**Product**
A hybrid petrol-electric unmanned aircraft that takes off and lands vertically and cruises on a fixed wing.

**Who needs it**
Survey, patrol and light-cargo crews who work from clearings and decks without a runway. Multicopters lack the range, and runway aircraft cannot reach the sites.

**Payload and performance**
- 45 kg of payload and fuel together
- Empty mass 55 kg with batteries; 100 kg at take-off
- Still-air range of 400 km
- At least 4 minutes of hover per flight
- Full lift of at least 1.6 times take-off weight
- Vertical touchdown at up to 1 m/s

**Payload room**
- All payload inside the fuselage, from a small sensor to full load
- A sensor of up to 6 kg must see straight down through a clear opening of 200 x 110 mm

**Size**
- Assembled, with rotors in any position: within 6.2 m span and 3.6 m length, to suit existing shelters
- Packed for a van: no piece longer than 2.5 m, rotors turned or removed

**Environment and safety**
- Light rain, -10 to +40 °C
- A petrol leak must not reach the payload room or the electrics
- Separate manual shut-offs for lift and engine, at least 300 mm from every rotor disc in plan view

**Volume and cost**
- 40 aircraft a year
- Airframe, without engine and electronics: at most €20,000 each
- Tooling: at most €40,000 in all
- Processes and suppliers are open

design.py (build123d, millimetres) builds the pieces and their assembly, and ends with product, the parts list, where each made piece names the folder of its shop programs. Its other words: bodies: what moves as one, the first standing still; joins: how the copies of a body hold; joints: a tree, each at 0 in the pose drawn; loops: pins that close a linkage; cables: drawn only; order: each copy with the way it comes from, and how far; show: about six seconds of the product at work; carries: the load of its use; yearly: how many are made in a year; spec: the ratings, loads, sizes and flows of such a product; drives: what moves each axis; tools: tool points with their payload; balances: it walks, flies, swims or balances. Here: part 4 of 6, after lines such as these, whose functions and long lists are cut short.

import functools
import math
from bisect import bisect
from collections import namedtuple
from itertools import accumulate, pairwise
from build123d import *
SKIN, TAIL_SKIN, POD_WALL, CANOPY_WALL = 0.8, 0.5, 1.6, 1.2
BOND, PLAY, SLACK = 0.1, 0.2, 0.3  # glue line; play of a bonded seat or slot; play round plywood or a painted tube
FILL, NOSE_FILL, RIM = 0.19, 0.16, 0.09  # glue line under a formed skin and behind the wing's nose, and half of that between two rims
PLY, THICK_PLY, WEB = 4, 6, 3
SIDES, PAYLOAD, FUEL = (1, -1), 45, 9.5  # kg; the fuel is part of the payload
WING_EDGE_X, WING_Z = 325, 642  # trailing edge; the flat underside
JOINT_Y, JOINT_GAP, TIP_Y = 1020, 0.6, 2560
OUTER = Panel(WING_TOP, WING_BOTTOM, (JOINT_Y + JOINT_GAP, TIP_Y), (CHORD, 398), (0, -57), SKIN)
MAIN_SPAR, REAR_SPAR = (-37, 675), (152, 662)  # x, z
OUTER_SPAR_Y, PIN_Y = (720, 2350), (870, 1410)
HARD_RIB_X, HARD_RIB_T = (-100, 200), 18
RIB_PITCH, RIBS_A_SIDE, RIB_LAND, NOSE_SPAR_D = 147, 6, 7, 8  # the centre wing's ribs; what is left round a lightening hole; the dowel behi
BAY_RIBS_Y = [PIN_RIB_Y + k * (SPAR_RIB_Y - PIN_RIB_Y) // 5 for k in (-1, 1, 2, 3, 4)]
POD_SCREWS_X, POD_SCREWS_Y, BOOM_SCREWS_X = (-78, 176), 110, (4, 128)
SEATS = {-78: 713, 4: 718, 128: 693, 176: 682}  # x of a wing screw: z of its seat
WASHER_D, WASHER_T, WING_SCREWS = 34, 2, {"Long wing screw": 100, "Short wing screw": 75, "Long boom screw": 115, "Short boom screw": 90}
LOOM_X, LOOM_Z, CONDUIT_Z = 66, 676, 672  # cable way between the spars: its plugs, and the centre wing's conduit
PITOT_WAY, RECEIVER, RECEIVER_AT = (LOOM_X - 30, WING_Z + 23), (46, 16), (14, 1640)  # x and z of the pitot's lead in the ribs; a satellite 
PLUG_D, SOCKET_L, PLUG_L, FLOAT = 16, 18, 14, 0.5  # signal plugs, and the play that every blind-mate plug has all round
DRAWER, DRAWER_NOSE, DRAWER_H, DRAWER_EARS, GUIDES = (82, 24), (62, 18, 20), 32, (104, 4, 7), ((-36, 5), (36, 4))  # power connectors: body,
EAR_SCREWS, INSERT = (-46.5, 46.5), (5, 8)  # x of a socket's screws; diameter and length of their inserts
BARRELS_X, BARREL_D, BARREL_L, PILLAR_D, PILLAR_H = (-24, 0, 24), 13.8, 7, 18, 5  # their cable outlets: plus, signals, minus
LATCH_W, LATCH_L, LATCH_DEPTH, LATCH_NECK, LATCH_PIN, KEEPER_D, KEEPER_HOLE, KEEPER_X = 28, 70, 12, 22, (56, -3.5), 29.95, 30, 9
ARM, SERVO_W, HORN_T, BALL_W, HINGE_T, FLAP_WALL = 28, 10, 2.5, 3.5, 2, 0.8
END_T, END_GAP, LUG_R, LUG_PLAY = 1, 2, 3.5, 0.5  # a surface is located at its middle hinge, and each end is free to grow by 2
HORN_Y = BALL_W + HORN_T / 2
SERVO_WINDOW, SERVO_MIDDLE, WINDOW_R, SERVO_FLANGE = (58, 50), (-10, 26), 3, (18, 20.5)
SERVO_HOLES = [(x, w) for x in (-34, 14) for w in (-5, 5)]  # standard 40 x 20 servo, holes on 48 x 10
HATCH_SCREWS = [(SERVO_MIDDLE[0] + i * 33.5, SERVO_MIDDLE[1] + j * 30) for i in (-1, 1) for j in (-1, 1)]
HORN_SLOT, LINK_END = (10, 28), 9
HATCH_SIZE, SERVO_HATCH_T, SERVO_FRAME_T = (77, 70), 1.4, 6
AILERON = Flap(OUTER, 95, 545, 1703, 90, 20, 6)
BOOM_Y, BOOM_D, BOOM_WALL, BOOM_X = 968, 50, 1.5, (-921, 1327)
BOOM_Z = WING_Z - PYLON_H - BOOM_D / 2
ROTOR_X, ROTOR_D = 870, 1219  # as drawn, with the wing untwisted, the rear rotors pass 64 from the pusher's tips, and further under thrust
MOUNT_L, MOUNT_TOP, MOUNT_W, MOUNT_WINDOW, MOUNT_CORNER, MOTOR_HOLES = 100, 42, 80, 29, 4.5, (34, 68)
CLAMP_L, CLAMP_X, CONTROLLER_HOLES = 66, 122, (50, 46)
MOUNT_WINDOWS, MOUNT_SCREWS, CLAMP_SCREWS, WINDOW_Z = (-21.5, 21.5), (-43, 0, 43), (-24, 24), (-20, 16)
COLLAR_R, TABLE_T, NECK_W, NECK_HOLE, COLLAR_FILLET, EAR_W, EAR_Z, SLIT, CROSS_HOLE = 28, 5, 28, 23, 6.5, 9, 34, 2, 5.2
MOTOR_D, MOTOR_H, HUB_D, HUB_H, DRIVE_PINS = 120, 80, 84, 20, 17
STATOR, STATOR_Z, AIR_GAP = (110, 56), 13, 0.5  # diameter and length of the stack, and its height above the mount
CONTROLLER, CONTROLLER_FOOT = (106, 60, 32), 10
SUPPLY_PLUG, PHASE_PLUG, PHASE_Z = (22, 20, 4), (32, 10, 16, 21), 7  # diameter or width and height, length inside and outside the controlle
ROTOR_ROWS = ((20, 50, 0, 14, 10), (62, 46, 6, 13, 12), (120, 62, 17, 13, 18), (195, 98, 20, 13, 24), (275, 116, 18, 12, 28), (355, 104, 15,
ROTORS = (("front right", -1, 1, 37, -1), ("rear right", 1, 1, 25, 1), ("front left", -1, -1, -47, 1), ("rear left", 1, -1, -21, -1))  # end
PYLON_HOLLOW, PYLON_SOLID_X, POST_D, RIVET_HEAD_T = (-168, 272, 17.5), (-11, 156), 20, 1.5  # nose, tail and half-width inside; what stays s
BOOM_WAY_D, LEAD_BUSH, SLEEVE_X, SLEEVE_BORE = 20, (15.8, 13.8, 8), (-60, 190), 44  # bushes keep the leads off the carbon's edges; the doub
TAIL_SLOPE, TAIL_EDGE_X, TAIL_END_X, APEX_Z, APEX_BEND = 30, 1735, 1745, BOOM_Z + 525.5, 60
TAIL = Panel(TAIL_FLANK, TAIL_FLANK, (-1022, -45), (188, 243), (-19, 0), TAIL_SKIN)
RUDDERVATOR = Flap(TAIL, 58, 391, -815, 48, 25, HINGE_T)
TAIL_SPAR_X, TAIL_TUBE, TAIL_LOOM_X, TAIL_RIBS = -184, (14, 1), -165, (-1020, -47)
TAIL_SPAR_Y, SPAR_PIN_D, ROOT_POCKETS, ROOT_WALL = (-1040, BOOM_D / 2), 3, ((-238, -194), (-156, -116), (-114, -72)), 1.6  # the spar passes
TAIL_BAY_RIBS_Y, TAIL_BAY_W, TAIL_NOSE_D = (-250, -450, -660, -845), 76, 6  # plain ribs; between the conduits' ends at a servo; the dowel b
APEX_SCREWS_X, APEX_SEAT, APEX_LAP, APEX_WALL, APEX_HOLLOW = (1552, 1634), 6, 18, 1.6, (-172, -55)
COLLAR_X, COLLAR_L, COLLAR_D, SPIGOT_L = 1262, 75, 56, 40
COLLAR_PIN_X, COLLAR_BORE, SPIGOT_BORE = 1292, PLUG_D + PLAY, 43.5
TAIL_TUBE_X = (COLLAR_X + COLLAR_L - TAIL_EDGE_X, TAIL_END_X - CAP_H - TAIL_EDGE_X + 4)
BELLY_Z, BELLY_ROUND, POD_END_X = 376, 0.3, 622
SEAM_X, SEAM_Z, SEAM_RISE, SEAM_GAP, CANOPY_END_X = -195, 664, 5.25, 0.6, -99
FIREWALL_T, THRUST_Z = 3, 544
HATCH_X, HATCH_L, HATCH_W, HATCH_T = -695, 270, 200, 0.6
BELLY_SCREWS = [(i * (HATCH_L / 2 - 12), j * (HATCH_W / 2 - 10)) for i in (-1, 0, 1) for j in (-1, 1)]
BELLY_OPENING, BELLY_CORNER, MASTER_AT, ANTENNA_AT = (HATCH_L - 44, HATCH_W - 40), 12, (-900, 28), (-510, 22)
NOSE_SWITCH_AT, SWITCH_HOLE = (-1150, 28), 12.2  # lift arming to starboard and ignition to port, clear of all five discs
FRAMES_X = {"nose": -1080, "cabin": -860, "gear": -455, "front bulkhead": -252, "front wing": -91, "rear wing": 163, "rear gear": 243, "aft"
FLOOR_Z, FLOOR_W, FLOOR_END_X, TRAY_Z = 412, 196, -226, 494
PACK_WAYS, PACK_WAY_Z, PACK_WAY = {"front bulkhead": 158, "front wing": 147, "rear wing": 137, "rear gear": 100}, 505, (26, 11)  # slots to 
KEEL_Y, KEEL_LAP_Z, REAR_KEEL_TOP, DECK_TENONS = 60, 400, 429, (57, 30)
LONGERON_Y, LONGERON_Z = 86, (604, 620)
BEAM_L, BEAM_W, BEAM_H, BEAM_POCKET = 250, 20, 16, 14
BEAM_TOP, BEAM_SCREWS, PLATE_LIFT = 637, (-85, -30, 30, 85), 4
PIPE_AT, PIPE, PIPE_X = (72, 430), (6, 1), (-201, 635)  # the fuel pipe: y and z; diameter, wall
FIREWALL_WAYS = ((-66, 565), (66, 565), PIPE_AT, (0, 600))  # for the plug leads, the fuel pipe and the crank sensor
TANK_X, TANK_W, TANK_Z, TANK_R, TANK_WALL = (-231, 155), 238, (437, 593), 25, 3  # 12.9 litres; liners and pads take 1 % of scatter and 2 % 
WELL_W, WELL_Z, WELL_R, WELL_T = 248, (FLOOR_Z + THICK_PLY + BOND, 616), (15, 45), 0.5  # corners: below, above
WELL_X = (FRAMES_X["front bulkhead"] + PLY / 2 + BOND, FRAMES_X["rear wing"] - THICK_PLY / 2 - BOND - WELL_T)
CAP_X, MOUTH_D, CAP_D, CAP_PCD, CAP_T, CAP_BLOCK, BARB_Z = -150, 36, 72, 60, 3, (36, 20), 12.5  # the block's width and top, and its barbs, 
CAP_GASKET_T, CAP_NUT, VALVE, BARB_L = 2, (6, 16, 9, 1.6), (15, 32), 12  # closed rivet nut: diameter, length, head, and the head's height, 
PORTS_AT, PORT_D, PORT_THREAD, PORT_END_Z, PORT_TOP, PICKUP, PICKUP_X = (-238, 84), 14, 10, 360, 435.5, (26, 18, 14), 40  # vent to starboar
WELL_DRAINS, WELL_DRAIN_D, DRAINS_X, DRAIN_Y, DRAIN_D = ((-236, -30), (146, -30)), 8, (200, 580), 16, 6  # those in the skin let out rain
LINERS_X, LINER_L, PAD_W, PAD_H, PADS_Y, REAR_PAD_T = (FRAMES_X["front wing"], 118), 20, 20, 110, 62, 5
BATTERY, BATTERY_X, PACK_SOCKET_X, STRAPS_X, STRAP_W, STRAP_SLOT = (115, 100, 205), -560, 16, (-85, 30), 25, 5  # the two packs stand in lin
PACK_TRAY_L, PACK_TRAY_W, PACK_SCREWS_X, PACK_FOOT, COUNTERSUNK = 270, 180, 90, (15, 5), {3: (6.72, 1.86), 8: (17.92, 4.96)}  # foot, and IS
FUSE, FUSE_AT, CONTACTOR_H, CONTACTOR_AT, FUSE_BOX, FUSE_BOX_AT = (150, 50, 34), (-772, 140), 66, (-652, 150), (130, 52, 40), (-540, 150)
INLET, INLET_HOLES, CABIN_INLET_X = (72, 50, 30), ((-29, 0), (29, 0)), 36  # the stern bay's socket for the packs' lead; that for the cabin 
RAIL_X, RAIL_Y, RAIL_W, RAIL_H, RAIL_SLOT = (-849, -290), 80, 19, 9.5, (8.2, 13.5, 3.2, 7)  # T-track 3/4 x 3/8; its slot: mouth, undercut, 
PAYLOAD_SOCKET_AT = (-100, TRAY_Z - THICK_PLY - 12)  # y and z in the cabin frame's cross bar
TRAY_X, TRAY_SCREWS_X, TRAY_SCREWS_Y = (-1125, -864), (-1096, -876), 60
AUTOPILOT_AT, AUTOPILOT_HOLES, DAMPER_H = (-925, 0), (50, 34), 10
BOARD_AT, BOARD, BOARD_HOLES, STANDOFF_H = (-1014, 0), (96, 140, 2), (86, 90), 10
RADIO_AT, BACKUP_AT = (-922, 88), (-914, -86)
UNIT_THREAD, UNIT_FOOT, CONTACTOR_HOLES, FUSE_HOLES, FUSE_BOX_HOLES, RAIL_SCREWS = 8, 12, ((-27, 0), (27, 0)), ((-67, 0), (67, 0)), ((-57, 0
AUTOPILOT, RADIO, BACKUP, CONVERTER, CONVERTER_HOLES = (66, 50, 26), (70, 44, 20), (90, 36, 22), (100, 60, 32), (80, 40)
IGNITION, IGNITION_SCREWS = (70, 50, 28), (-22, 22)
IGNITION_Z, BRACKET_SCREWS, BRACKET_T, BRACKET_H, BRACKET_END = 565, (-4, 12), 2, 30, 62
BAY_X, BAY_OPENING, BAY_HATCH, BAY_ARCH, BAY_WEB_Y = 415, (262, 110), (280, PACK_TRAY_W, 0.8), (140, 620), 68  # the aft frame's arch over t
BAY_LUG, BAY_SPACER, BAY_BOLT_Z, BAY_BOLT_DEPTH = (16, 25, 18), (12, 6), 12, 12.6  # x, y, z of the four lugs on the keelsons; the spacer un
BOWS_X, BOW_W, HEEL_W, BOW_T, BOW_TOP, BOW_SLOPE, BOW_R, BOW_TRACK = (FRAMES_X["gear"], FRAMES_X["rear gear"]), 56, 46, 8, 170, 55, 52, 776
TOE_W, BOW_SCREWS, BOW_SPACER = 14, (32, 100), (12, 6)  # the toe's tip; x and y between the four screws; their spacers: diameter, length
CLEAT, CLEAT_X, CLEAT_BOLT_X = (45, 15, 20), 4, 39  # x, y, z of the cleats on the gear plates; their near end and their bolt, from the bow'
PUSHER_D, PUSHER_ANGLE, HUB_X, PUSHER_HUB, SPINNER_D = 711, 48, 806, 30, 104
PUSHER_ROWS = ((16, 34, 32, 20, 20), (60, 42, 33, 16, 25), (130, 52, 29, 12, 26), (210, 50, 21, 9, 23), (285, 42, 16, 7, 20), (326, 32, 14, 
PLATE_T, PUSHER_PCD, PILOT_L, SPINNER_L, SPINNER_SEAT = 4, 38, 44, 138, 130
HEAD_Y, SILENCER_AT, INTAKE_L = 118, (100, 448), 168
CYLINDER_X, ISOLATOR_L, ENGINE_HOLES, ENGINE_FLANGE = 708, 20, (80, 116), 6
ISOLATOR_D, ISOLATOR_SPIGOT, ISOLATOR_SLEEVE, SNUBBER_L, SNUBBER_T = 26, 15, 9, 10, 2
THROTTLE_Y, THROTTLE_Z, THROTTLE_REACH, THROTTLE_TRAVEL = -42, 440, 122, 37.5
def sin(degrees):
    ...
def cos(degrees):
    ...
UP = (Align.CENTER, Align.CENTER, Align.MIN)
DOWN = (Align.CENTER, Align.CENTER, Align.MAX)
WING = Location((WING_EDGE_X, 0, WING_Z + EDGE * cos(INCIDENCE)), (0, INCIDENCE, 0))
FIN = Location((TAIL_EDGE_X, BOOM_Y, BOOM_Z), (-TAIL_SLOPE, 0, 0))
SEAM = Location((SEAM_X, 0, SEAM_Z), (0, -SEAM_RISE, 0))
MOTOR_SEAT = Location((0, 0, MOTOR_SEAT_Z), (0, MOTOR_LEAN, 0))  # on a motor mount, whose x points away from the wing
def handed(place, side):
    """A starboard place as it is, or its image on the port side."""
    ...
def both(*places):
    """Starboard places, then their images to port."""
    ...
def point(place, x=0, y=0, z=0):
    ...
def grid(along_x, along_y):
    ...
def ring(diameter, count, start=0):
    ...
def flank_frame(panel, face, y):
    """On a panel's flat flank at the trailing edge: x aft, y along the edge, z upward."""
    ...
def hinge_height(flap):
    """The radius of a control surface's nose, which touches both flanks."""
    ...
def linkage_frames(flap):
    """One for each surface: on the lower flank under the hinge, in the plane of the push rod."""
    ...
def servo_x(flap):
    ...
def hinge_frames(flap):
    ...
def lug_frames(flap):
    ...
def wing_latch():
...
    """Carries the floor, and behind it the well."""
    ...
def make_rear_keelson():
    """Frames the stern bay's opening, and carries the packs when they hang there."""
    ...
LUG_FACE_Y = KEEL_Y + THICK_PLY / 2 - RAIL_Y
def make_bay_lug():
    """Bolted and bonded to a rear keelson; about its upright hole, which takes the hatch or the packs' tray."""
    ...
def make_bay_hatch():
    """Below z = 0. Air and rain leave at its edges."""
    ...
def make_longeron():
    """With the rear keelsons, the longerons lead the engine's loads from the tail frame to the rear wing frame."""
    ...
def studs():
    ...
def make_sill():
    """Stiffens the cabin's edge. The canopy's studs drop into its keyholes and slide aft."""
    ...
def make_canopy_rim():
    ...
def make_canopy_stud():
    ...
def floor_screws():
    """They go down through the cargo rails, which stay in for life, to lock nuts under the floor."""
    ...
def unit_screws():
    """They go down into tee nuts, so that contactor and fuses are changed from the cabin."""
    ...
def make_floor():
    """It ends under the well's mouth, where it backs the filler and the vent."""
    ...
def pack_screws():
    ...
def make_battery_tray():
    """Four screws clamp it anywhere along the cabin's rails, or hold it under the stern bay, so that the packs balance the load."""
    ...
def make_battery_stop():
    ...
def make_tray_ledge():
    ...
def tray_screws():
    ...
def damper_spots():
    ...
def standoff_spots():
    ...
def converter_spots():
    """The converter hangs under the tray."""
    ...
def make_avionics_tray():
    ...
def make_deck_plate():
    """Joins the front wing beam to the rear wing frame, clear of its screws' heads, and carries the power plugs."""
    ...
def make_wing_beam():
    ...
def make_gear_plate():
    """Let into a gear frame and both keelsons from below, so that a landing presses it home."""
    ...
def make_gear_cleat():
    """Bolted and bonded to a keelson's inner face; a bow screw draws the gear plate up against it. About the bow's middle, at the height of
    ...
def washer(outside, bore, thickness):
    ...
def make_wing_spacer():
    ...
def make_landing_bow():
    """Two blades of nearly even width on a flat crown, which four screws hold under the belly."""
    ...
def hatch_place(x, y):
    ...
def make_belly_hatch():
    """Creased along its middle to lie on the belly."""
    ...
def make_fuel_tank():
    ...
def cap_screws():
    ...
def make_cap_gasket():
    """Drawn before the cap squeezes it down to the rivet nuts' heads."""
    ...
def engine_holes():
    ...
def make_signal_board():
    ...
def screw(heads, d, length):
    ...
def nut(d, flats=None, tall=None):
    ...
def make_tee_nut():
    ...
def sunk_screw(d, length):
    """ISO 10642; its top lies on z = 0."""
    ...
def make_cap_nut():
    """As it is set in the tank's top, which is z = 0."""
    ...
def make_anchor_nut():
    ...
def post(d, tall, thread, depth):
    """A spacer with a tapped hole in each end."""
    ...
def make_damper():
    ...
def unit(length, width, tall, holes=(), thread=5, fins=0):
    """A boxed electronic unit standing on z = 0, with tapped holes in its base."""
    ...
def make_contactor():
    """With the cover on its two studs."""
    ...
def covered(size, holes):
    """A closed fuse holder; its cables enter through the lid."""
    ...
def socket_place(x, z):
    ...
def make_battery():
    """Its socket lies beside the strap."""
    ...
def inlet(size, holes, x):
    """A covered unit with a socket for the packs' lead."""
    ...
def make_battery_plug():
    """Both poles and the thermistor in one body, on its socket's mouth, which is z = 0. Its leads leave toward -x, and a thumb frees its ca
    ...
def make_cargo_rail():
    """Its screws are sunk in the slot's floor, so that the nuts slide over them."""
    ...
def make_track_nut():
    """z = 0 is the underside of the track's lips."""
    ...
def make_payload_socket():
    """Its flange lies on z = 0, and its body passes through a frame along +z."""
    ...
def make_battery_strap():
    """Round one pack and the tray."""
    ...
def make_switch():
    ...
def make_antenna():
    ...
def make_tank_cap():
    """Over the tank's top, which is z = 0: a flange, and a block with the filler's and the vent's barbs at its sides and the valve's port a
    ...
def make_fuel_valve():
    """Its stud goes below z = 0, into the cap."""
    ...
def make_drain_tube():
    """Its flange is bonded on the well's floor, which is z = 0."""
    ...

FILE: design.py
def make_power_socket():
    """It comes out downward, with its leads' slack, through the skin's window. Its ears lie in its rib's rebate, which takes the mating force."""
    length, width, tall = DRAWER_NOSE
    with BuildPart() as p:
        with BuildSketch(Plane.XY.offset(SKIN + FILL)):
            RectangleRounded(*DRAWER, 1)
        extrude(amount=DRAWER_H - SKIN - FILL)
        with BuildSketch(Plane.XZ):
            RectangleRounded(DRAWER_EARS[0], 2 * DRAWER_EARS[2], 4.5)
            split(bisect_by=Plane.ZX.offset(DRAWER_EARS[1]))
        extrude(amount=HARD_RIB_T / 2, both=True)
        with Locations(*((x, 0) for x in EAR_SCREWS)):
            Hole(1.7)
        with BuildSketch():
            RectangleRounded(length + 2 * FLOAT, width + 2 * FLOAT, 3)
        extrude(amount=tall + 1, mode=Mode.SUBTRACT)
        for x, d in GUIDES:
            with Locations((x, 0, 0)):
                Cylinder(d / 2 + FLOAT - 0.1, tall + 9, align=UP, mode=Mode.SUBTRACT)
    return p.part


def make_supply_plug():
    """Goes up into the controller's base, which is z = 0."""
    d, inside, outside = SUPPLY_PLUG
    with BuildPart() as p:
        with Locations((0, 0, -outside)):
            Cylinder(d / 2, inside + outside, align=UP)
        chamfer(p.edges().sort_by(Axis.Z)[-1], 0.8)
        with Locations((d / 2 + 3.5, 0, 0)):
            Box(10, d, inside, align=UP, mode=Mode.SUBTRACT)
    return p.part


def make_phase_plug():
    """An elbow on the motor's three leads, which leave toward +x. It goes along -y into the controller's side, which is y = 0."""
    width, tall, inside, outside = PHASE_PLUG
    with BuildPart() as p:
        with BuildSketch(Plane.XZ), Locations((0, PHASE_Z)):
            Trapezoid(width, tall, 75)
        extrude(amount=inside)
        with BuildSketch(Plane.XZ), Locations((0, PHASE_Z)):
            RectangleRounded(width + 2, tall + 2, 2)
        extrude(amount=-outside)
    return p.part


def latch_groove(x):
    """Where a rib's notch holds the latch or its keeper."""
    with Locations(*((x, side * (LATCH_NECK / 2 + 5), -SKIN) for side in SIDES)):
        Box(THICK_PLY + 1, 10, LATCH_DEPTH, align=DOWN, mode=Mode.SUBTRACT)


def make_latch_case():
    with BuildPart() as p:
        with BuildSketch() as s, Locations((0.3, 0)):
            Rectangle(LATCH_L + 3, LATCH_W + 4, align=(Align.MIN, Align.CENTER))
            fillet(s.vertices().group_by(Axis.X)[-1], 9)
        extrude(amount=1)
        with BuildSketch(), Locations((LATCH_L / 2, 0)):
            RectangleRounded(LATCH_L - 0.6, LATCH_W, 3)
        extrude(amount=-LATCH_DEPTH)
        latch_groove(3.3)
        with Locations((0, 0, -9)):
            Box(LATCH_PIN[0] + 7, 16.4, 12, align=(Align.MIN, Align.CENTER, Align.MIN), mode=Mode.SUBTRACT)
        with Locations((LATCH_PIN[0], 0, LATCH_PIN[1])):
            Cylinder(1.55, 24, rotation=(90, 0, 0), mode=Mode.SUBTRACT)
    return p.part


def make_latch_lever():
    """Its T-head lies in the keeper's pocket; the button frees it to swing out."""
    with BuildPart() as p:
        with BuildSketch(Plane.XY.offset(-5)):
            with Locations((-14, 0)):
                Rectangle(LATCH_PIN[0] + 17, 16, align=(Align.MIN, Align.CENTER))
                Rectangle(6, 22, align=(Align.MIN, Align.CENTER))
        extrude(amount=6)
        with Locations((LATCH_PIN[0], 0, LATCH_PIN[1])):
            Cylinder(1.5, 23, rotation=(90, 0, 0))
        with Locations((12, 0, 1), (36, 0, 1)):
            Box(9, 11, 3, mode=Mode.SUBTRACT)
    return p.part


def make_keeper():
    with BuildPart() as p:
        with Locations((-KEEPER_X, 0)):
            Cylinder(KEEPER_D / 2, LATCH_DEPTH, align=DOWN)
            Box(KEEPER_D + 3, LATCH_W + 4, 1, align=UP)
        split(bisect_by=Plane.YZ.offset(-0.3), keep=Keep.BOTTOM)
        latch_groove(-3.3)
        with BuildSketch(Plane.XY.offset(-5)):
            Rectangle(20, 16.4)
            with Locations((-11.4, 0)):
                Rectangle(7, 22.4)
        extrude(amount=7, mode=Mode.SUBTRACT)
    return p.part


def make_servo():
    """Its shaft is the z axis; z = 0 is the plane of the push rod."""
    with BuildPart() as p:
        with Locations((SERVO_MIDDLE[0], 0, 10)):
            Box(40, 2 * SERVO_W, 38, align=UP)
        with Locations((SERVO_MIDDLE[0], 0, SERVO_FLANGE[0])):
            Box(55, 2 * SERVO_W - 2, SERVO_FLANGE[1] - SERVO_FLANGE[0], align=UP)
        with Locations((0, 0, 8)):
            Cylinder(6.5, 2, align=UP)
        with Locations(*SERVO_HOLES):
            Hole(1.6, 60)
        Cylinder(3.03, 16, align=UP, mode=Mode.SUBTRACT)
    return p.part


def lever(shaft):
    """A servo's arm or the throttle's lever: along x, on its shaft."""
    with BuildPart() as p:
        with BuildSketch(Plane.XY.offset(BALL_W)):
            Circle(6.5)
            SlotCenterPoint((ARM / 2, 0), (ARM, 0), 8)
            with Locations((ARM, 0)):
                Circle(1.5, mode=Mode.SUBTRACT)
        extrude(amount=3)
        with Locations((0, 0, BALL_W)):
            Cylinder(3, shaft - BALL_W, align=UP)
    return p.part


def make_link_eye():
    with BuildPart() as p:
        Cylinder(5, 3.6)
        Cylinder(2.8, 18, rotation=(0, 90, 0), align=UP)
        Sphere(3.53, mode=Mode.SUBTRACT)
        with Locations((LINK_END - 1, 0, 0)):
            Cylinder(1.5, 12, rotation=(0, 90, 0), align=UP, mode=Mode.SUBTRACT)
    return p.part


def make_link_ball():
    with BuildPart() as p:
        Sphere(3.5)
        Cylinder(2.4, 2 * BALL_W)
        Hole(1.5)
    return p.part


def make_motor_stator():
    d, stack = STATOR
    with BuildPart() as p:
        Cylinder(46, 9, align=UP)
        Cylinder(22, STATOR_Z + stack + 1, align=UP)
        with Locations((0, 0, STATOR_Z)):
            Cylinder(d / 2, stack, align=UP)
        with Locations(*(Rot(0, 0, 20 * k) * Pos(d / 2 - 8, 0, STATOR_Z) for k in range(18))):
            Box(20, 3, stack, align=UP, mode=Mode.SUBTRACT)
        with Locations((0, 0, 6)):
            Cylinder(7.53, MOTOR_H, align=UP, mode=Mode.SUBTRACT)
        with Locations(*grid(*MOTOR_HOLES)):
            Hole(2.5, 9)
    return p.part


def make_motor_bell():
    r, inside, top, lid = MOTOR_D / 2, STATOR[0] / 2 + AIR_GAP, STATOR_Z + STATOR[1], MOTOR_H - 2
    with BuildPart() as p:
        with BuildSketch(Plane.XZ):
            seam = [(r, top), (r - 0.8, top), (r - 0.8, top + 1.5), (r, top + 1.5)]
            outside = [(r - 2, STATOR_Z - 2), (r, STATOR_Z), *seam, (r, lid - 3), (r - 3, lid), (27, lid), (27, MOTOR_H), (0, MOTOR_H)]
            Polygon(*outside, (0, 7), (7.5, 7), (7.5, top + 1), (12, top + 1), (12, top + 4), (inside, top + 4), (inside, STATOR_Z - 2), align=None)
        revolve(axis=Axis.Z)
        with BuildSketch(Plane.XY.offset(top + 2)), PolarLocations(39, 8):
            SlotOverall(20, 11, rotation=90)
        extrude(amount=10, mode=Mode.SUBTRACT)
        with Locations(*((way * DRIVE_PINS, 0, MOTOR_H) for way in (-1, 1))):
            Cylinder(2.5, 9, align=UP)
        with Locations((0, 0, MOTOR_H)):
            Hole(4, 18)
    return p.part


def make_controller():
    with BuildPart() as p:
        with BuildSketch():
            RectangleRounded(*CONTROLLER[:2], 5)
        extrude(amount=CONTROLLER[2])
        chamfer(p.edges().group_by(Axis.Z)[-1], 4)
        with Locations(*((0, 5 * k, CONTROLLER[2]) for k in range(-3, 4))):
            Box(CONTROLLER[0] - 20, 2.6, 10, mode=Mode.SUBTRACT)
        with Locations(*((x, y, CONTROLLER[2]) for x, y in grid(*CONTROLLER_HOLES))):
            CounterBoreHole(2.25, 4, CONTROLLER[2] - CONTROLLER_FOOT)
        add([make_supply_plug(), make_phase_plug().moved(Pos(0, CONTROLLER[1] / 2, 0))], mode=Mode.SUBTRACT)
    return p.part


def blade(rows, way):
    """Along x. Rows: radius, chord, pitch angle, thickness, height of the leading edge; way 1 turns anticlockwise about z."""
    wires = []
    for radius, chord, angle, thick, lift in rows:
        nose, aft, up = Vector(radius, way * 0.42 * chord * cos(angle), lift), Vector(0, -way * cos(angle), -sin(angle)) * chord, Vector(0, -way * sin(angle), cos(angle)) * thick
        edge = nose + aft
        top, bottom = [nose, nose + up * 1.1, nose + aft * 0.6 + up * 0.75, edge + up * 0.06], [edge - up * 0.06, nose + aft * 0.6 - up * 0.3, nose - up * 0.55, nose]
        wires.append(Wire([Edge.make_bezier(*top), Edge.make_line(top[-1], bottom[0]), Edge.make_bezier(*bottom)]))
    return Solid.make_loft(wires)


def propeller(rows, way, hub, holes):
    with BuildPart() as p:
        Cylinder(hub[0] / 2, hub[1], align=UP)
        with PolarLocations(0, 2):
            add(blade(rows, way))
        for x, y, d, depth in holes:
            with Locations((x, y)):
                Cylinder(d / 2, depth, align=UP, mode=Mode.SUBTRACT)
    return p.part


def lift_rotor(way):
    """Its screw lies flush in the hub."""
    with BuildPart() as p:
        add(propeller(ROTOR_ROWS, way, (HUB_D, HUB_H), [(x, 0, 5.1, 10) for x in (-DRIVE_PINS, DRIVE_PINS)]))
        with Locations((0, 0, HUB_H)):
            CounterSinkHole(4.1, COUNTERSUNK[8][0] / 2, counter_sink_angle=90)
    return p.part

def make_pusher():
    return propeller(PUSHER_ROWS, 1, (62, PUSHER_HUB), [(0, 0, 10.1, PUSHER_HUB), *((x, y, 5.2, PUSHER_HUB) for x, y in ring(PUSHER_PCD, 6))])


def make_spinner():
    r = SPINNER_D / 2
    with BuildPart() as p:
        with BuildSketch(Plane.XZ):
            with BuildLine():
                Bezier((r, 0), (r, 75), (7, SPINNER_L))
                Polyline((7, SPINNER_L), (4.6, SPINNER_L), (4.6, SPINNER_SEAT), (2.6, SPINNER_SEAT), (2.6, SPINNER_SEAT - 8), (15, SPINNER_SEAT - 8))
                Bezier((15, SPINNER_SEAT - 8), (r - 1.5, 66), (r - 1.5, 0))
                Line((r - 1.5, 0), (r, 0))
            make_face()
        revolve(axis=Axis.Z)
        with BuildSketch(Plane.YZ):
            RectangleRounded(50, 2 * PUSHER_HUB + 4, 6)
        extrude(amount=r + 1, both=True, mode=Mode.SUBTRACT)
    return p.part


def make_engine():
    """About the thrust line, at its true x: crankcase, two finned cylinders, mounting flange and carburettor."""
    flange, drop = POD_END_X + FIREWALL_T + ISOLATOR_L, THROTTLE_Z - THRUST_Z
    with BuildPart() as p:
        with BuildSketch():
            Polygon((flange, 0), (HUB_X - 15, 0), (HUB_X - 15, 21), (768, 26), (752, 41), (flange + 14, 41), (flange + 14, 32), (flange, 32), align=None)
        revolve(axis=Axis.X)
        with BuildSketch(Plane.YZ.offset(flange)):
            for angle in (1, -1):
                SlotCenterPoint((0, 0), (ENGINE_HOLES[0] / 2, angle * ENGINE_HOLES[1] / 2), 22)
            with Locations(*grid(*ENGINE_HOLES)):
                Circle(3.3, mode=Mode.SUBTRACT)
        extrude(amount=ENGINE_FLANGE)
        with Locations((CYLINDER_X, 0, 0)):
            Cylinder(30, 2 * HEAD_Y, rotation=(90, 0, 0))
            Box(70, 92, 76)
        for y in (side * y for side in SIDES for y in range(54, HEAD_Y, 8)):
            with BuildSketch(Plane.XZ.offset(y)), Locations((CYLINDER_X, 0)):
                RectangleRounded(*(64 + min(abs(y) - 54, 24) * 0.8,) * 2, 16)
            extrude(amount=1.3, both=True)
        with Locations(*((CYLINDER_X, side * SILENCER_AT[0], -25) for side in SIDES)):
            Cylinder(11, 33, align=DOWN)
        with Locations((CYLINDER_X, 0, 0)):
            Cylinder(19, INTAKE_L, align=DOWN)
        with Locations((CYLINDER_X, 0, drop)):
            Box(46, -2 * THROTTLE_Y - 16, 44)
        with Locations((CYLINDER_X, THROTTLE_Y, drop)):
            Cylinder(3.03, 40, rotation=(-90, 0, 0), align=UP, mode=Mode.SUBTRACT)
        with Locations((HUB_X, 0, 0)):
            Cylinder(10.03, 140, rotation=(0, 90, 0), mode=Mode.SUBTRACT)
    return p.part


def make_cylinder_head():
    """Along z from the cylinder's top, with its sparking plug and cap."""
    with BuildPart() as p:
        with BuildSketch():
            RectangleRounded(64, 64, 15)
        extrude(amount=18)
        fillet(p.edges().group_by(Axis.Z)[-1], 5)
        with Locations(*((9 * k, 0, 18) for k in range(-2, 3))):
            Box(3, 80, 12, mode=Mode.SUBTRACT)
        Cylinder(9, 34, align=UP)
    return p.part


def make_crankshaft():
    """The end that shows, along z from the hub's face."""
    with BuildPart() as p:
        Cylinder(10, 69, align=DOWN)
        Cylinder(28, 14, align=DOWN)
        Cylinder(5, PILOT_L, align=UP)
        with Locations(*ring(PUSHER_PCD, 6)):
            Hole(2.5, 14)
        with Locations((0, 0, PILOT_L)):
            Hole(2.5, 16)
    return p.part


def make_silencer():
    """Its header goes over the cylinder's exhaust stub, on the z axis."""
    with BuildPart() as p:
        with Locations((9, 0, 0)):
            Cylinder(28, 128, rotation=(0, 90, 0))
        fillet(p.edges().filter_by(GeomType.CIRCLE), 4)
        Cylinder(13, 51, align=UP)
        with Locations((-14, 0, 0)):
            Cylinder(12.5, 62, align=DOWN)
            Cylinder(11, 62, align=DOWN, mode=Mode.SUBTRACT)
        Cylinder(11, 51, align=UP, mode=Mode.SUBTRACT)
    return p.part


def make_air_filter():
    """Its element lies between two rimmed end plates."""
    with BuildPart() as p:
        with Locations((0, 0, 0), (0, 0, -31)):
            Cylinder(40, 7, align=DOWN)
        chamfer(p.edges().filter_by(GeomType.CIRCLE), 1.5)
        Cylinder(36.5, 38, align=DOWN)
        Cylinder(22, 14, align=UP)
        Cylinder(19, 14, align=UP, mode=Mode.SUBTRACT)
    return p.part


# ---------------------------------------------------------------- where every copy stands

FLIP, ALONG_X, ALONG_Y = Rot(180, 0, 0), Rot(0, 90, 0), Rot(-90, 0, 0)
FLOOR_TOP, TRAY_TOP, FIREWALL_X = FLOOR_Z + THICK_PLY, TRAY_Z + PLY, POD_END_X + FIREWALL_T
PANELS = ((WING, AILERON), (FIN, RUDDERVATOR))
Linkage = namedtuple("Linkage", "name servo arm horn travel")


def facing(origin, x_dir, z_dir):
    return Location(Plane(origin, x_dir, z_dir))


def each(places, *offsets):
    return [place * offset for place in places for offset in offsets]


def spots(points, z=0):
    return [Pos(x, y, z) for x, y in points]


def on_flaps(offsets, panels=PANELS):
    """Places for each control surface, from offsets(flap) in its linkage frame: ailerons, then ruddervators; starboard, then port."""
    return [place for base, flap in panels for place in both(*each([base * frame for frame in linkage_frames(flap)], *offsets(flap)))]


def eyes(link):
    near, far = point(link.arm, ARM), point(link.horn, ARM)
    return [facing(a, b - a, Plane(link.arm).z_dir) for a, b in ((near, far), (far, near))]


def in_edge(base, flap, frames):
    return both(*(base * edge_frame(flap, frame) for frame in frames))


def flap_ends(flap):
    return [Pos(0, HORN_Y + way * (flap.length + END_T) / 2, hinge_height(flap)) for way in (-1, 1)]


def flap_ribs(flap):
    out = (max(flap.lug + LUG_PLAY, HORN_T + PLAY) + WEB) / 2
    return [Pos(0, HORN_Y + way * out, hinge_height(flap)) for way in (-1, 1)]


def nose_place(base, panel):
    start, end = nose_ends(panel)
    return base * Location(Plane(start, z_dir=end - start))


def receiver_place():
    """Inside the starboard outer panel's lower skin."""
    flank = WING * flank_frame(OUTER, -1, RECEIVER_AT[1])
    return flank * Pos(RECEIVER_AT[0] - flank.position.X, 0, SKIN + BOND)


def webs(base, flap):
    return [base * web_place(flap), handed(base * web_place(flap), -1) * Pos(-WEB, 0, 0) * Rot(0, 0, 180)]


SURFACES = [f"{side} {which} {kind}" for kind, pair in (("aileron", ("inner", "outer")), ("ruddervator", ("upper", "lower"))) for side in ("right", "left") for which in pair]
SERVOS = on_flaps(lambda flap: [Pos(servo_x(flap), 0, SERVO_W) * ALONG_Y])
ARMS = on_flaps(lambda flap: [facing((servo_x(flap), 0, SERVO_W), arm_way(flap), (0, 1, 0))])
HORNS = on_flaps(lambda flap: [facing((0, 0, hinge_height(flap)), arm_way(flap), (0, 1, 0))])
HATCHES = on_flaps(lambda flap: [Pos(servo_x(flap), 0, 0)])
THROTTLE_SERVO, THROTTLE = (Pos(x, THROTTLE_Y, THROTTLE_Z) for x in (CYLINDER_X - THROTTLE_REACH, CYLINDER_X))
UPRIGHT = facing((0, 0, 0), (0, 0, 1), (0, 1, 0))
LINKS = [Linkage(*row) for row in zip(SURFACES, SERVOS, ARMS, HORNS, [AILERON.travel] * 4 + [RUDDERVATOR.travel] * 4)]
LINKS.append(Linkage("throttle", THROTTLE_SERVO * ALONG_Y, THROTTLE_SERVO * UPRIGHT, THROTTLE * UPRIGHT, THROTTLE_TRAVEL))

BOOMS = both(Pos(0, BOOM_Y, BOOM_Z))
# Mounts are turned so that their motors lean away from the wing, clamps so that their screws' heads face outboard, and each controller so that its phase plug's leads leave toward its motor
MOUNTS = [Location((end * ROTOR_X, side * BOOM_Y, BOOM_Z), (0, 0, 180 * (end < 0))) for _, end, side, _, _ in ROTORS]
CLAMPS = [Location((end * (ROTOR_X - CLAMP_X), side * BOOM_Y, BOOM_Z), (0, 0, 180 * (side > 0))) for _, end, side, _, _ in ROTORS]
CONTROLLERS = [Location(point(clamp, 0, 0, MOUNT_TOP), (0, 0, 180 * (end < 0))) for clamp, (_, end, *_) in zip(CLAMPS, ROTORS)]
BELLS = [mount * MOTOR_SEAT * Rot(0, 0, angle) for mount, (_, _, _, angle, _) in zip(MOUNTS, ROTORS)]
HUB = facing((HUB_X, 0, THRUST_Z), (0, -sin(PUSHER_ANGLE), cos(PUSHER_ANGLE)), (1, 0, 0))
LATCHES = both(WING * wing_latch()) + both(canopy_latch())
BOWS, BEAMS = [Pos(x, 0, 0) for x in BOWS_X], [Pos(x, 0, BEAM_TOP - BEAM_H / 2) for x in POD_SCREWS_X]
CLEATS = each(BOWS, *(Location((0, 0, CLEAT_Z), (0, over, about)) for about in (0, 180) for over in (0, 180)))  # at each bow two to starboard, then two to port
TAILS = [FIN, handed(FIN, -1) * FLIP]
SIGNAL_JOINTS = both(Pos(LOOM_X, JOINT_Y, LOOM_Z) * ALONG_Y) + both(Pos(BOOM_X[1], BOOM_Y, BOOM_Z) * Rot(0, -90, 0))
ANTENNA = belly_place(*ANTENNA_AT)
SWITCHES = [belly_place(*MASTER_AT), *(belly_place(NOSE_SWITCH_AT[0], side * NOSE_SWITCH_AT[1]) for side in SIDES)]
PORTS = both(Pos(*PORTS_AT, FLOOR_Z))
PLATE_Z, WELL_FLOOR = BELLY_Z + PLATE_LIFT, WELL_Z[0] + WELL_T
CROWN_Z, PACK_TRAY = PLATE_Z - BOW_SPACER[1], Pos(BATTERY_X, 0, FLOOR_TOP + RAIL_H + PACK_FOOT[1])
CAP, CONVERTER_BASE = Pos(CAP_X, 0, TANK_Z[1]), Pos(*BOARD_AT, TRAY_Z) * FLIP
VALVE_SEAT = CAP * Pos(-CAP_BLOCK[0] / 2, 0, BARB_Z) * Rot(0, -90, 0)
PAYLOAD_SOCKET = Pos(FRAMES_X["cabin"] + PLY / 2, *PAYLOAD_SOCKET_AT) * Rot(0, -90, 0)
FUSE_HOLDER = Location((*FUSE_AT, FLOOR_TOP), (0, 0, 180))
STERN_INLET = facing((FRAMES_X["rear gear"] + THICK_PLY / 2, PACK_WAYS["rear gear"], PACK_WAY_Z), (0, 0, 1), (1, 0, 0))
PACKS = each([PACK_TRAY], *(Pos(way * (BATTERY[0] + 0.5) / 2, 0, THICK_PLY) for way in (-1, 1)))
BAY_RIBS, TAIL_BAY_RIBS = [f"{n} rib" for n in ("First", "Second", "Third", "Fourth", "Fifth")], [f"{n} tail rib" for n in ("First", "Second", "Third", "Fourth")]
BRACKET_HOLES = [(y, THROTTLE_Z) for y in BRACKET_SCREWS]


def across(x, points):
    """On a plane across the pod, with z pointing aft."""
    return [Pos(x, y, z) * ALONG_X for y, z in points]


def run_places(name):
    _, start, end = RUNS[name]
    return both(Location(Plane(start, z_dir=end - start)))


AT = {
    # Pod
    "Tail frame nut": across(POD_END_X - THICK_PLY, firewall_screws()),
    "Front keelson": both(Pos(0, KEEL_Y, 0)),
    "Rear keelson": both(Pos(0, KEEL_Y, 0)),
    "Longeron": both(Pos(0, LONGERON_Y, 0)),
    "Gear plate": each(BOWS, Pos(0, 0, PLATE_Z)),
    "Gear cleat": CLEATS,
    "Cleat washer": each(CLEATS, Pos(CLEAT_BOLT_X, CLEAT_FACE_Y + THICK_PLY, 0) * ALONG_Y),
    "Cleat bolt": each(CLEATS, Pos(CLEAT_BOLT_X, CLEAT_FACE_Y + THICK_PLY + 1.6, 0) * ALONG_Y),
    "Bow spacer": spots(bow_screws(), CROWN_Z),
    "Bow screw": each(spots(bow_screws(), CROWN_Z - BOW_T), FLIP),
    "Bay lug": bay_lugs(),
    "Lug bolt": each(bay_lugs(), Pos(0, LUG_FACE_Y - THICK_PLY, BAY_BOLT_Z) * Rot(90, 0, 0)),
    "Bay spacer": each(bay_lugs(), Pos(0, 0, -BAY_SPACER[1])),
    "Bay screw": each(bay_lugs(), Pos(0, 0, -BAY_SPACER[1] - BAY_HATCH[2]) * FLIP),
    "Inlet nut": each([STERN_INLET], *spots(INLET_HOLES, -THICK_PLY)),
    "Inlet screw": each([STERN_INLET], *spots(INLET_HOLES, UNIT_FOOT)),
    "Beam screw": each(each(BEAMS, *(Pos(-BEAM_W / 2 - THICK_PLY, y, 0) for y in BEAM_SCREWS)), Rot(0, -90, 0)),
    "Wing spacer": spots([(x, y) for x, y in wing_screws() if abs(y) == POD_SCREWS_Y], BEAM_TOP),
    "Anchor nut": [hatch_place(x, y) * Pos(0, 0, POD_WALL + BOND / 4) for x, y in BELLY_SCREWS],
    "Belly screw": [hatch_place(x, y) * Pos(0, 0, -HATCH_T) * FLIP for x, y in BELLY_SCREWS],
    "Canopy stud": each([SEAM], *spots(studs(), SEAM_GAP)),
    "Stud screw": each([SEAM], *spots(studs(), SEAM_GAP + PLY)),
    "Switch": SWITCHES,
    "Switch nut": [*each(SWITCHES, Pos(0, 0, POD_WALL + BOND)), PAYLOAD_SOCKET * Pos(0, 0, PLY)],
    # Fuel bay
    "Door nut": [across(FRAMES_X["front bulkhead"] + PLY / 2, [(y, z)])[0] * Rot(0, 0, angle) for y, z, angle in door_screws()],
    "Door screw": each(across(door_x() - WEB, [(y, z) for y, z, _ in door_screws()]), FLIP),
    "Bulkhead grommet": across(WELL_X[1], [PIPE_AT]),
    "Pipe grommet": across(FRAMES_X["aft"] - PLY / 2, [PIPE_AT]),
    "Door grommet": across(door_x() - WEB, [valve_way()]),
    "Pipe union": [Pos(PIPE_X[0], *PIPE_AT) * Rot(0, -90, 0)],
    "Pipe elbow": [facing((PIPE_X[1], *PIPE_AT), (0, -1, 0), (1, 0, 0))],
    "Port nut": each(PORTS, Pos(0, 0, WELL_FLOOR - FLOOR_Z)),
    "Drain tube": spots(WELL_DRAINS, WELL_FLOOR + BOND / 2),
    "Cap nut": each([CAP], *spots(cap_screws())),
    "Cap screw": each([CAP], *spots(cap_screws(), CAP_NUT[3] + CAP_T)),
    "Tank liner": [Pos(x, 0, 0) for x in LINERS_X],
    "Front tank pad": both(Pos(0, PADS_Y, 0)),
    "Rear tank pad": both(Pos(0, PADS_Y, 0)),
    # Cabin
    "Battery": PACKS,
    "Battery plug": [*each(PACKS, socket_place(PACK_SOCKET_X, BATTERY[2])), FUSE_HOLDER * socket_place(CABIN_INLET_X, FUSE[2])],
    "Battery stop": each([PACK_TRAY], *(Pos(way * (BATTERY[0] + 6.5), 0, THICK_PLY) for way in (-1, 1))),
    "Battery strap": each([PACK_TRAY], *(Pos(x, 0, 0) for x in STRAPS_X)),
    "Tray foot": each([PACK_TRAY], *spots(pack_screws(), -PACK_FOOT[1])),
    "Track screw": each([PACK_TRAY], *spots(pack_screws(), THICK_PLY)),
    "Track nut": spots([(BATTERY_X + x, y) for x, y in pack_screws()], FLOOR_TOP + RAIL_SLOT[3]),
    "Cargo rail": both(Pos(sum(RAIL_X) / 2, RAIL_Y, FLOOR_TOP)),
    "Floor screw": spots(floor_screws(), FLOOR_TOP + RAIL_SLOT[2]),
    "Rail washer": each(spots(floor_screws(), FLOOR_Z), FLIP),
    "Rail nut": each(spots(floor_screws(), FLOOR_Z - 0.5), FLIP),
    "Floor nut": spots(unit_screws(), FLOOR_Z),
    "Unit screw": spots(unit_screws(), FLOOR_TOP + UNIT_FOOT),
    "Tray ledge": [Pos(x, 0, TRAY_Z) for x in TRAY_SCREWS_X],
    "Ledge nut": spots(tray_screws(), TRAY_Z - THICK_PLY),
    "Tray screw": spots(tray_screws(), TRAY_TOP),
    "Damper": spots(damper_spots(), TRAY_TOP),
    "Standoff": spots(standoff_spots(), TRAY_TOP),
    "Avionics screw": each(spots(damper_spots() + standoff_spots(), TRAY_Z), FLIP),
    "Converter screw": spots(converter_spots(), TRAY_TOP),
    "Board screw": spots(standoff_spots(), TRAY_TOP + STANDOFF_H + BOARD[2]),
    # Engine
    "Firewall screw": across(FIREWALL_X, firewall_screws()),
    "Grommet": across(POD_END_X, FIREWALL_WAYS),
    "Isolator": across(FIREWALL_X, engine_holes()),
    "Isolator ring": each(across(POD_END_X, engine_holes()), FLIP),
    "Snubbing washer": each(across(POD_END_X - SNUBBER_L, engine_holes()), FLIP),
    "Engine nut": each(across(POD_END_X - SNUBBER_L - SNUBBER_T, engine_holes()), FLIP),
    "Engine screw": across(FIREWALL_X + ISOLATOR_L + ENGINE_FLANGE, engine_holes()),
    "Cylinder head": both(Pos(CYLINDER_X, HEAD_Y, THRUST_Z) * ALONG_Y),
    "Silencer": both(Pos(CYLINDER_X, *SILENCER_AT)),
    "Ignition screw": across(FIREWALL_X, [(y, IGNITION_Z) for y in IGNITION_SCREWS]),
    "Bracket screw": across(FIREWALL_X, BRACKET_HOLES),
    "Bracket nut": each(across(POD_END_X - BRACKET_T, BRACKET_HOLES), FLIP),
    "Throttle servo screw": each(each([LINKS[-1].servo], *spots(SERVO_HOLES, SERVO_FLANGE[0])), FLIP),
    "Throttle servo nut": each([LINKS[-1].servo], *spots(SERVO_HOLES, SERVO_FLANGE[1] + BRACKET_T)),
    "Pusher screw": each([HUB], *spots(ring(PUSHER_PCD, 6), 2 * PLATE_T + PUSHER_HUB)),
    # Wing
    "Hard rib": both(Pos(0, POD_SCREWS_Y, WING_Z)),
    "Boom rib": both(Pos(0, BOOM_Y, WING_Z)),
    "Socket insert": each(power_joints()[:2], *(Pos(x, 0, DRAWER_EARS[2]) for x in EAR_SCREWS)),
    "Socket screw": each(power_joints(), *(Pos(x, 0, DRAWER_EARS[1]) * FLIP for x in EAR_SCREWS)),
    "Centre rib": [WING, *both(*(WING * Pos(0, k * RIB_PITCH, 0) for k in range(1, RIBS_A_SIDE + 1)))],
    **{name: both(WING * Pos(0, y, 0)) for name, y in zip(BAY_RIBS, BAY_RIBS_Y)},
    "Outer nose spar": both(nose_place(WING, OUTER)),
    "Satellite receiver": both(receiver_place()),
    **{name: run_places(name) for name in RUNS},
    "Wing washer": [Pos(x, y, SEATS[x]) for x, y in wing_screws()],
    **{name: both(Pos(x, y, SEATS[x] + WASHER_T)) for name, (x, y) in zip(WING_SCREWS, wing_screws())},
    "Outer spar": both(Pos(MAIN_SPAR[0], OUTER_SPAR_Y[0], MAIN_SPAR[1]) * ALONG_Y),
    "Incidence pin": both(Pos(REAR_SPAR[0], PIN_Y[0], REAR_SPAR[1]) * ALONG_Y),
    "Aileron hinge": in_edge(WING, AILERON, hinge_frames(AILERON)),
    "Aileron lug": in_edge(WING, AILERON, lug_frames(AILERON)),
    "Aileron wire": both(WING * wire_place(AILERON)),
    "Position light": both(WING * light_place() * FLIP * Pos(0, 0, BOND / 2)),
    # Booms and lift units
    "Rivet nut": each(BOOMS, *(Pos(x, 0, BOOM_D / 2) for x in BOOM_SCREWS_X)),
    "Pylon post": each(BOOMS, *(Pos(x, 0, BOOM_D / 2 + RIVET_HEAD_T) for x in BOOM_SCREWS_X)),
    "Lead bush": each(BOOMS, *(Pos(LOOM_X + x, 0, SLEEVE_BORE / 2 - 2) for x in BARRELS_X)),
    "Boom cap": each(BOOMS, Pos(BOOM_X[0], 0, 0) * ALONG_X),
    "Plug plate": each(SIGNAL_JOINTS[2:], Pos(0, 0, JOINT_GAP)),
    "Boom bush": each(CLAMPS, Pos(0, 0, BOOM_D / 2 - 4.5)),
    "Mount screw": each(MOUNTS, *(Pos(x, -EAR_W, -EAR_Z) * Rot(90, 0, 0) for x in MOUNT_SCREWS)),
    "Cross bolt": each(MOUNTS, Pos(0, -COLLAR_R, 0) * Rot(90, 0, 0)),
    "Cross nut": each(MOUNTS, Pos(0, COLLAR_R, 0) * ALONG_Y),
    "Clamp screw": each(CLAMPS, *(Pos(x, -EAR_W, -EAR_Z) * Rot(90, 0, 0) for x in CLAMP_SCREWS)),
    "Motor stator": each(MOUNTS, MOTOR_SEAT),
    "Motor screw": each(each(MOUNTS, *motor_screws()), FLIP),
    "Phase plug": each(CONTROLLERS, Pos(0, CONTROLLER[1] / 2, 0)),
    "Controller screw": each(CLAMPS, *spots(grid(*CONTROLLER_HOLES), MOUNT_TOP + CONTROLLER_FOOT)),
    "CCW rotor": [bell * Pos(0, 0, MOTOR_H) for bell, row in zip(BELLS, ROTORS) if row[-1] > 0],
    "CW rotor": [bell * Pos(0, 0, MOTOR_H) for bell, row in zip(BELLS, ROTORS) if row[-1] < 0],
    "Rotor screw": each(BELLS, Pos(0, 0, MOTOR_H + HUB_H)),
    # Tail
    **{name: both(FIN * Pos(0, y, 0)) for name, y in zip(TAIL_BAY_RIBS, TAIL_BAY_RIBS_Y)},
    "Tail nose spar": both(nose_place(FIN, TAIL)),
    "Tail wire": each(TAILS, wire_place(RUDDERVATOR)),
    "Wire screw": each(TAILS, wire_eye()),
    "Tail spar": each(TAILS, Pos(TAIL_SPAR_X, TAIL_SPAR_Y[0], 0) * ALONG_Y),
    "Spar pin": both(FIN * Pos(TAIL_SPAR_X, 0, BOOM_D / 2)),
    "Spar plug": both(FIN * Pos(TAIL_SPAR_X, TAIL_SPAR_Y[1], 0) * ALONG_Y),
    "Cable bush": both(FIN * Pos(TAIL_LOOM_X, -BOOM_D / 2 - 12, 0) * ALONG_Y),
    "Tail hinge": in_edge(FIN, RUDDERVATOR, hinge_frames(RUDDERVATOR)),
    "Tail lug": in_edge(FIN, RUDDERVATOR, lug_frames(RUDDERVATOR)),
    "Tail collar": each(BOOMS, Pos(COLLAR_X, 0, 0) * ALONG_X),
    "Tail cap": each(BOOMS, Pos(TAIL_EDGE_X + TAIL_TUBE_X[1], 0, 0) * Rot(0, -90, 0)),

    "Collar screw": each(BOOMS, Pos(COLLAR_PIN_X, 0, COLLAR_D / 2)),
    "Collar nut": each(BOOMS, Pos(COLLAR_PIN_X, 0, -COLLAR_D / 2) * FLIP),
    "Apex washer": [Pos(x, 0, APEX_Z) * turn * Pos(0, 0, APEX_SEAT) for turn in (Location(), FLIP) for x in APEX_SCREWS_X],
    "Apex screw": [Pos(x, 0, APEX_Z + APEX_SEAT + 0.8) for x in APEX_SCREWS_X],
    "Apex nut": [Pos(x, 0, APEX_Z - APEX_SEAT - 0.8) * FLIP for x in APEX_SCREWS_X],
    # Servos and linkages
    "Aileron rib": on_flaps(flap_ribs, PANELS[:1]),
    "Ruddervator rib": on_flaps(flap_ribs, PANELS[1:]),
    "Aileron end": on_flaps(flap_ends, PANELS[:1]),
    "Ruddervator end": on_flaps(flap_ends, PANELS[1:]),
    "Aileron": on_flaps(lambda flap: [Pos(0, HORN_Y, hinge_height(flap))], PANELS[:1]),
    "Ruddervator": on_flaps(lambda flap: [Pos(0, HORN_Y, hinge_height(flap))], PANELS[1:]),
    "Servo frame": [place for base, flap in PANELS for place in both(*each([base], *servo_seats(flap)))],
    "Right servo hatch": HATCHES[0:2] + HATCHES[4:6],
    "Left servo hatch": HATCHES[2:4] + HATCHES[6:8],
    "Hatch screw": on_flaps(lambda flap: [Pos(servo_x(flap) + x, y, -SERVO_HATCH_T) * FLIP for x, y in HATCH_SCREWS]),
    "Servo": [link.servo for link in LINKS],
    "Servo arm": [link.arm for link in LINKS],
    "Servo screw": each(each(SERVOS, *spots(SERVO_HOLES, SERVO_FLANGE[0])), FLIP),
    "Link eye": [eye for link in LINKS for eye in eyes(link)],
    "Push rod": [eyes(link)[0] * Pos(LINK_END, 0, 0) * Rot(0, -90, 0) for link in LINKS],
    "Arm screw": each([*(link.arm for link in LINKS), LINKS[-1].horn], Pos(ARM, 0, -BALL_W) * FLIP),
    "Horn screw": each(HORNS, Pos(ARM, 0, -BALL_W) * FLIP),
    "Horn nut": each(HORNS, Pos(ARM, 0, BALL_W + HORN_T)),
}


def copies(shape, places):
    return [place * shape for place in places]


def pair(shape, y, base=WING):
    return copies(shape, both(base * Pos(0, y, 0)))


if __name__ == "__main__":
    assembly = Compound(children=[
        Location() * make_right_pod_shell(),  # Right pod shell-1
        Location() * make_left_pod_shell(),  # Left pod shell-1
        Location() * make_nose_strip(),  # Nose strip-1
        Location() * make_keel_strip(),  # Keel strip-1
        Location() * make_deck_strip(),  # Deck strip-1
        Location() * make_spine_strip(),  # Spine strip-1
        Pos(FRAMES_X["nose"], 0, 0) * make_nose_frame(),  # Nose frame-1
        Pos(FRAMES_X["cabin"], 0, 0) * make_cabin_frame(),  # Cabin frame-1
        Pos(FRAMES_X["gear"], 0, 0) * make_front_gear_frame(),  # Front gear frame-1
        Pos(FRAMES_X["front wing"], 0, 0) * make_front_wing_frame(),  # Front wing frame-1
        Pos(FRAMES_X["rear wing"], 0, 0) * make_rear_wing_frame(),  # Rear wing frame-1
        Pos(FRAMES_X["rear gear"], 0, 0) * make_rear_gear_frame(),  # Rear gear frame-1
        Pos(FRAMES_X["aft"], 0, 0) * make_aft_frame(),  # Aft frame-1
        Pos(FRAMES_X["front bulkhead"], 0, 0) * make_front_bulkhead(),  # Front bulkhead-1
        Pos(FRAMES_X["tail"], 0, 0) * make_tail_frame(),  # Tail frame-1
        *copies(make_tee_nut(), AT["Tail frame nut"]),  # Tail frame nut
        *copies(make_wing_beam(), BEAMS),  # Wing beam
        *copies(screw("button", 5, 20), AT["Beam screw"]),  # Beam screw
        *copies(make_wing_spacer(), AT["Wing spacer"]),  # Wing spacer
        Pos(0, 0, BEAM_TOP) * make_deck_plate(),  # Deck plate-1
        *copies(make_front_keelson(), AT["Front keelson"]),  # Front keelson
        *copies(make_rear_keelson(), AT["Rear keelson"]),  # Rear keelson
        *copies(make_longeron(), AT["Longeron"]),  # Longeron
        *copies(make_gear_plate(), AT["Gear plate"]),  # Gear plate
        *copies(make_gear_cleat(), AT["Gear cleat"]),  # Gear cleat
        *copies(washer(12, 6.4, 1.6), AT["Cleat washer"]),  # Cleat washer
        *copies(screw("button", 6, 20), AT["Cleat bolt"]),  # Cleat bolt
        *copies(washer(BOW_SPACER[0], 6.4, BOW_SPACER[1]), AT["Bow spacer"]),  # Bow spacer
        *copies(make_landing_bow(), BOWS),  # Landing bow
        *copies(screw("button", 6, 35), AT["Bow screw"]),  # Bow screw
        *copies(make_bay_lug(), AT["Bay lug"]),  # Bay lug
        *copies(screw("button", 5, 16), AT["Lug bolt"]),  # Lug bolt
        *copies(washer(BAY_SPACER[0], 5.3, BAY_SPACER[1]), AT["Bay spacer"]),  # Bay spacer
        bay_place() * make_bay_hatch(),  # Bay hatch-1
        *copies(screw("button", 5, 25), AT["Bay screw"]),  # Bay screw
        STERN_INLET * inlet(INLET, INLET_HOLES, 0),  # Stern inlet-1
        *copies(make_tee_nut(), AT["Inlet nut"]),  # Inlet nut
        *copies(screw("button", 5, 20), AT["Inlet screw"]),  # Inlet screw
        Pos(HATCH_X, 0, BELLY_Z) * make_belly_hatch(),  # Belly hatch-1
        *copies(make_anchor_nut(), AT["Anchor nut"]),  # Anchor nut
        *copies(screw("button", 4, 8), AT["Belly screw"]),  # Belly screw
        AT["Switch"][0] * make_switch(),  # Master switch-1
        AT["Switch"][1] * make_switch(),  # Lift switch-1
        AT["Switch"][2] * make_switch(),  # Ignition switch-1
        *copies(nut(12, 18, 6), AT["Switch nut"]),  # Switch nut
        ANTENNA * make_antenna(),  # Antenna-1
        ANTENNA * Pos(0, 0, POD_WALL) * washer(12, 6.4, 1.6),  # Antenna washer-1
        ANTENNA * Pos(0, 0, POD_WALL + 1.6) * nut(6, 10, 3),  # Antenna nut-1
        SEAM * make_sill(),  # Sill-1
        SEAM * make_canopy(),  # Canopy-1
        SEAM * make_canopy_rim(),  # Canopy rim-1
        *copies(make_canopy_stud(), AT["Canopy stud"]),  # Canopy stud
        *copies(screw("button", 4, 10), AT["Stud screw"]),  # Stud screw
        *copies(make_latch_case(), LATCHES),  # Latch case
        *copies(make_latch_lever(), LATCHES),  # Latch lever
        *copies(make_keeper(), LATCHES),  # Latch keeper

        Pos(0, 0, FLOOR_Z) * make_floor(),  # Floor-1
        PACK_TRAY * make_battery_tray(),  # Battery tray-1
        *copies(washer(PACK_FOOT[0], 5.3, PACK_FOOT[1]), AT["Tray foot"]),  # Tray foot
        *copies(screw("button", 5, 16), AT["Track screw"]),  # Track screw
        *copies(make_track_nut(), AT["Track nut"]),  # Track nut
        PAYLOAD_SOCKET * make_payload_socket(),  # Payload socket-1
        *copies(make_battery(), AT["Battery"]),  # Battery
        *copies(make_battery_plug(), AT["Battery plug"]),  # Battery plug
        *copies(make_battery_stop(), AT["Battery stop"]),  # Battery stop
        *copies(make_battery_strap(), AT["Battery strap"]),  # Battery strap
        FUSE_HOLDER * inlet(FUSE, FUSE_HOLES, CABIN_INLET_X),  # Fuse-1
        Pos(*CONTACTOR_AT, FLOOR_TOP) * make_contactor(),  # Contactor-1
        Pos(*FUSE_BOX_AT, FLOOR_TOP) * covered(FUSE_BOX, FUSE_BOX_HOLES),  # Fuse box-1
        *copies(make_tee_nut(), AT["Floor nut"]),  # Floor nut
        *copies(screw("button", 5, 20), AT["Unit screw"]),  # Unit screw
        *copies(make_cargo_rail(), AT["Cargo rail"]),  # Cargo rail
        *copies(sunk_screw(3, 16), AT["Floor screw"]),  # Floor screw
        *copies(washer(7, 3.2, 0.5), AT["Rail washer"]),  # Rail washer
        *copies(nut(3), AT["Rail nut"]),  # Rail nut
        *copies(make_tray_ledge(), AT["Tray ledge"]),  # Tray ledge
        *copies(make_tee_nut(), AT["Ledge nut"]),  # Ledge nut
        Pos(0, 0, TRAY_Z) * make_avionics_tray(),  # Avionics tray-1
        *copies(screw("button", 5, 12), AT["Tray screw"]),  # Tray screw
        *copies(make_damper(), AT["Damper"]),  # Damper
        Pos(*AUTOPILOT_AT, TRAY_TOP + DAMPER_H) * unit(*AUTOPILOT, grid(*AUTOPILOT_HOLES), 3),  # Autopilot-1
        *copies(post(6, STANDOFF_H, 3, STANDOFF_H / 2), AT["Standoff"]),  # Standoff
        Pos(*BOARD_AT, TRAY_TOP + STANDOFF_H) * make_signal_board(),  # Signal board-1
        *copies(screw("button", 3, 8), AT["Avionics screw"]),  # Avionics screw
        *copies(screw("button", 3, 6), AT["Board screw"]),  # Board screw
        Pos(*RADIO_AT, TRAY_TOP) * unit(*RADIO, fins=11),  # Radio-1
        Pos(*BACKUP_AT, TRAY_TOP) * unit(*BACKUP),  # Backup battery-1
        CONVERTER_BASE * unit(*CONVERTER, grid(*CONVERTER_HOLES), 3, fins=17),  # Converter-1
        *copies(screw("button", 3, 10), AT["Converter screw"]),  # Converter screw

        Location() * make_fuel_tank(),  # Fuel tank-1
        CAP * make_tank_cap(),  # Tank cap-1
        CAP * make_cap_gasket(),  # Cap gasket-1
        *copies(make_cap_nut(), AT["Cap nut"]),  # Cap nut
        *copies(screw("button", 4, 16), AT["Cap screw"]),  # Cap screw
        VALVE_SEAT * make_fuel_valve(),  # Fuel valve-1
        Location() * make_tank_well(),  # Tank well-1
        Pos(WELL_X[1], 0, 0) * make_rear_bulkhead(),  # Rear bulkhead-1
        *copies(make_drain_tube(), AT["Drain tube"]),  # Drain tube
        Pos(PIPE_X[0], *PIPE_AT) * ALONG_X * make_fuel_pipe(),  # Fuel pipe-1
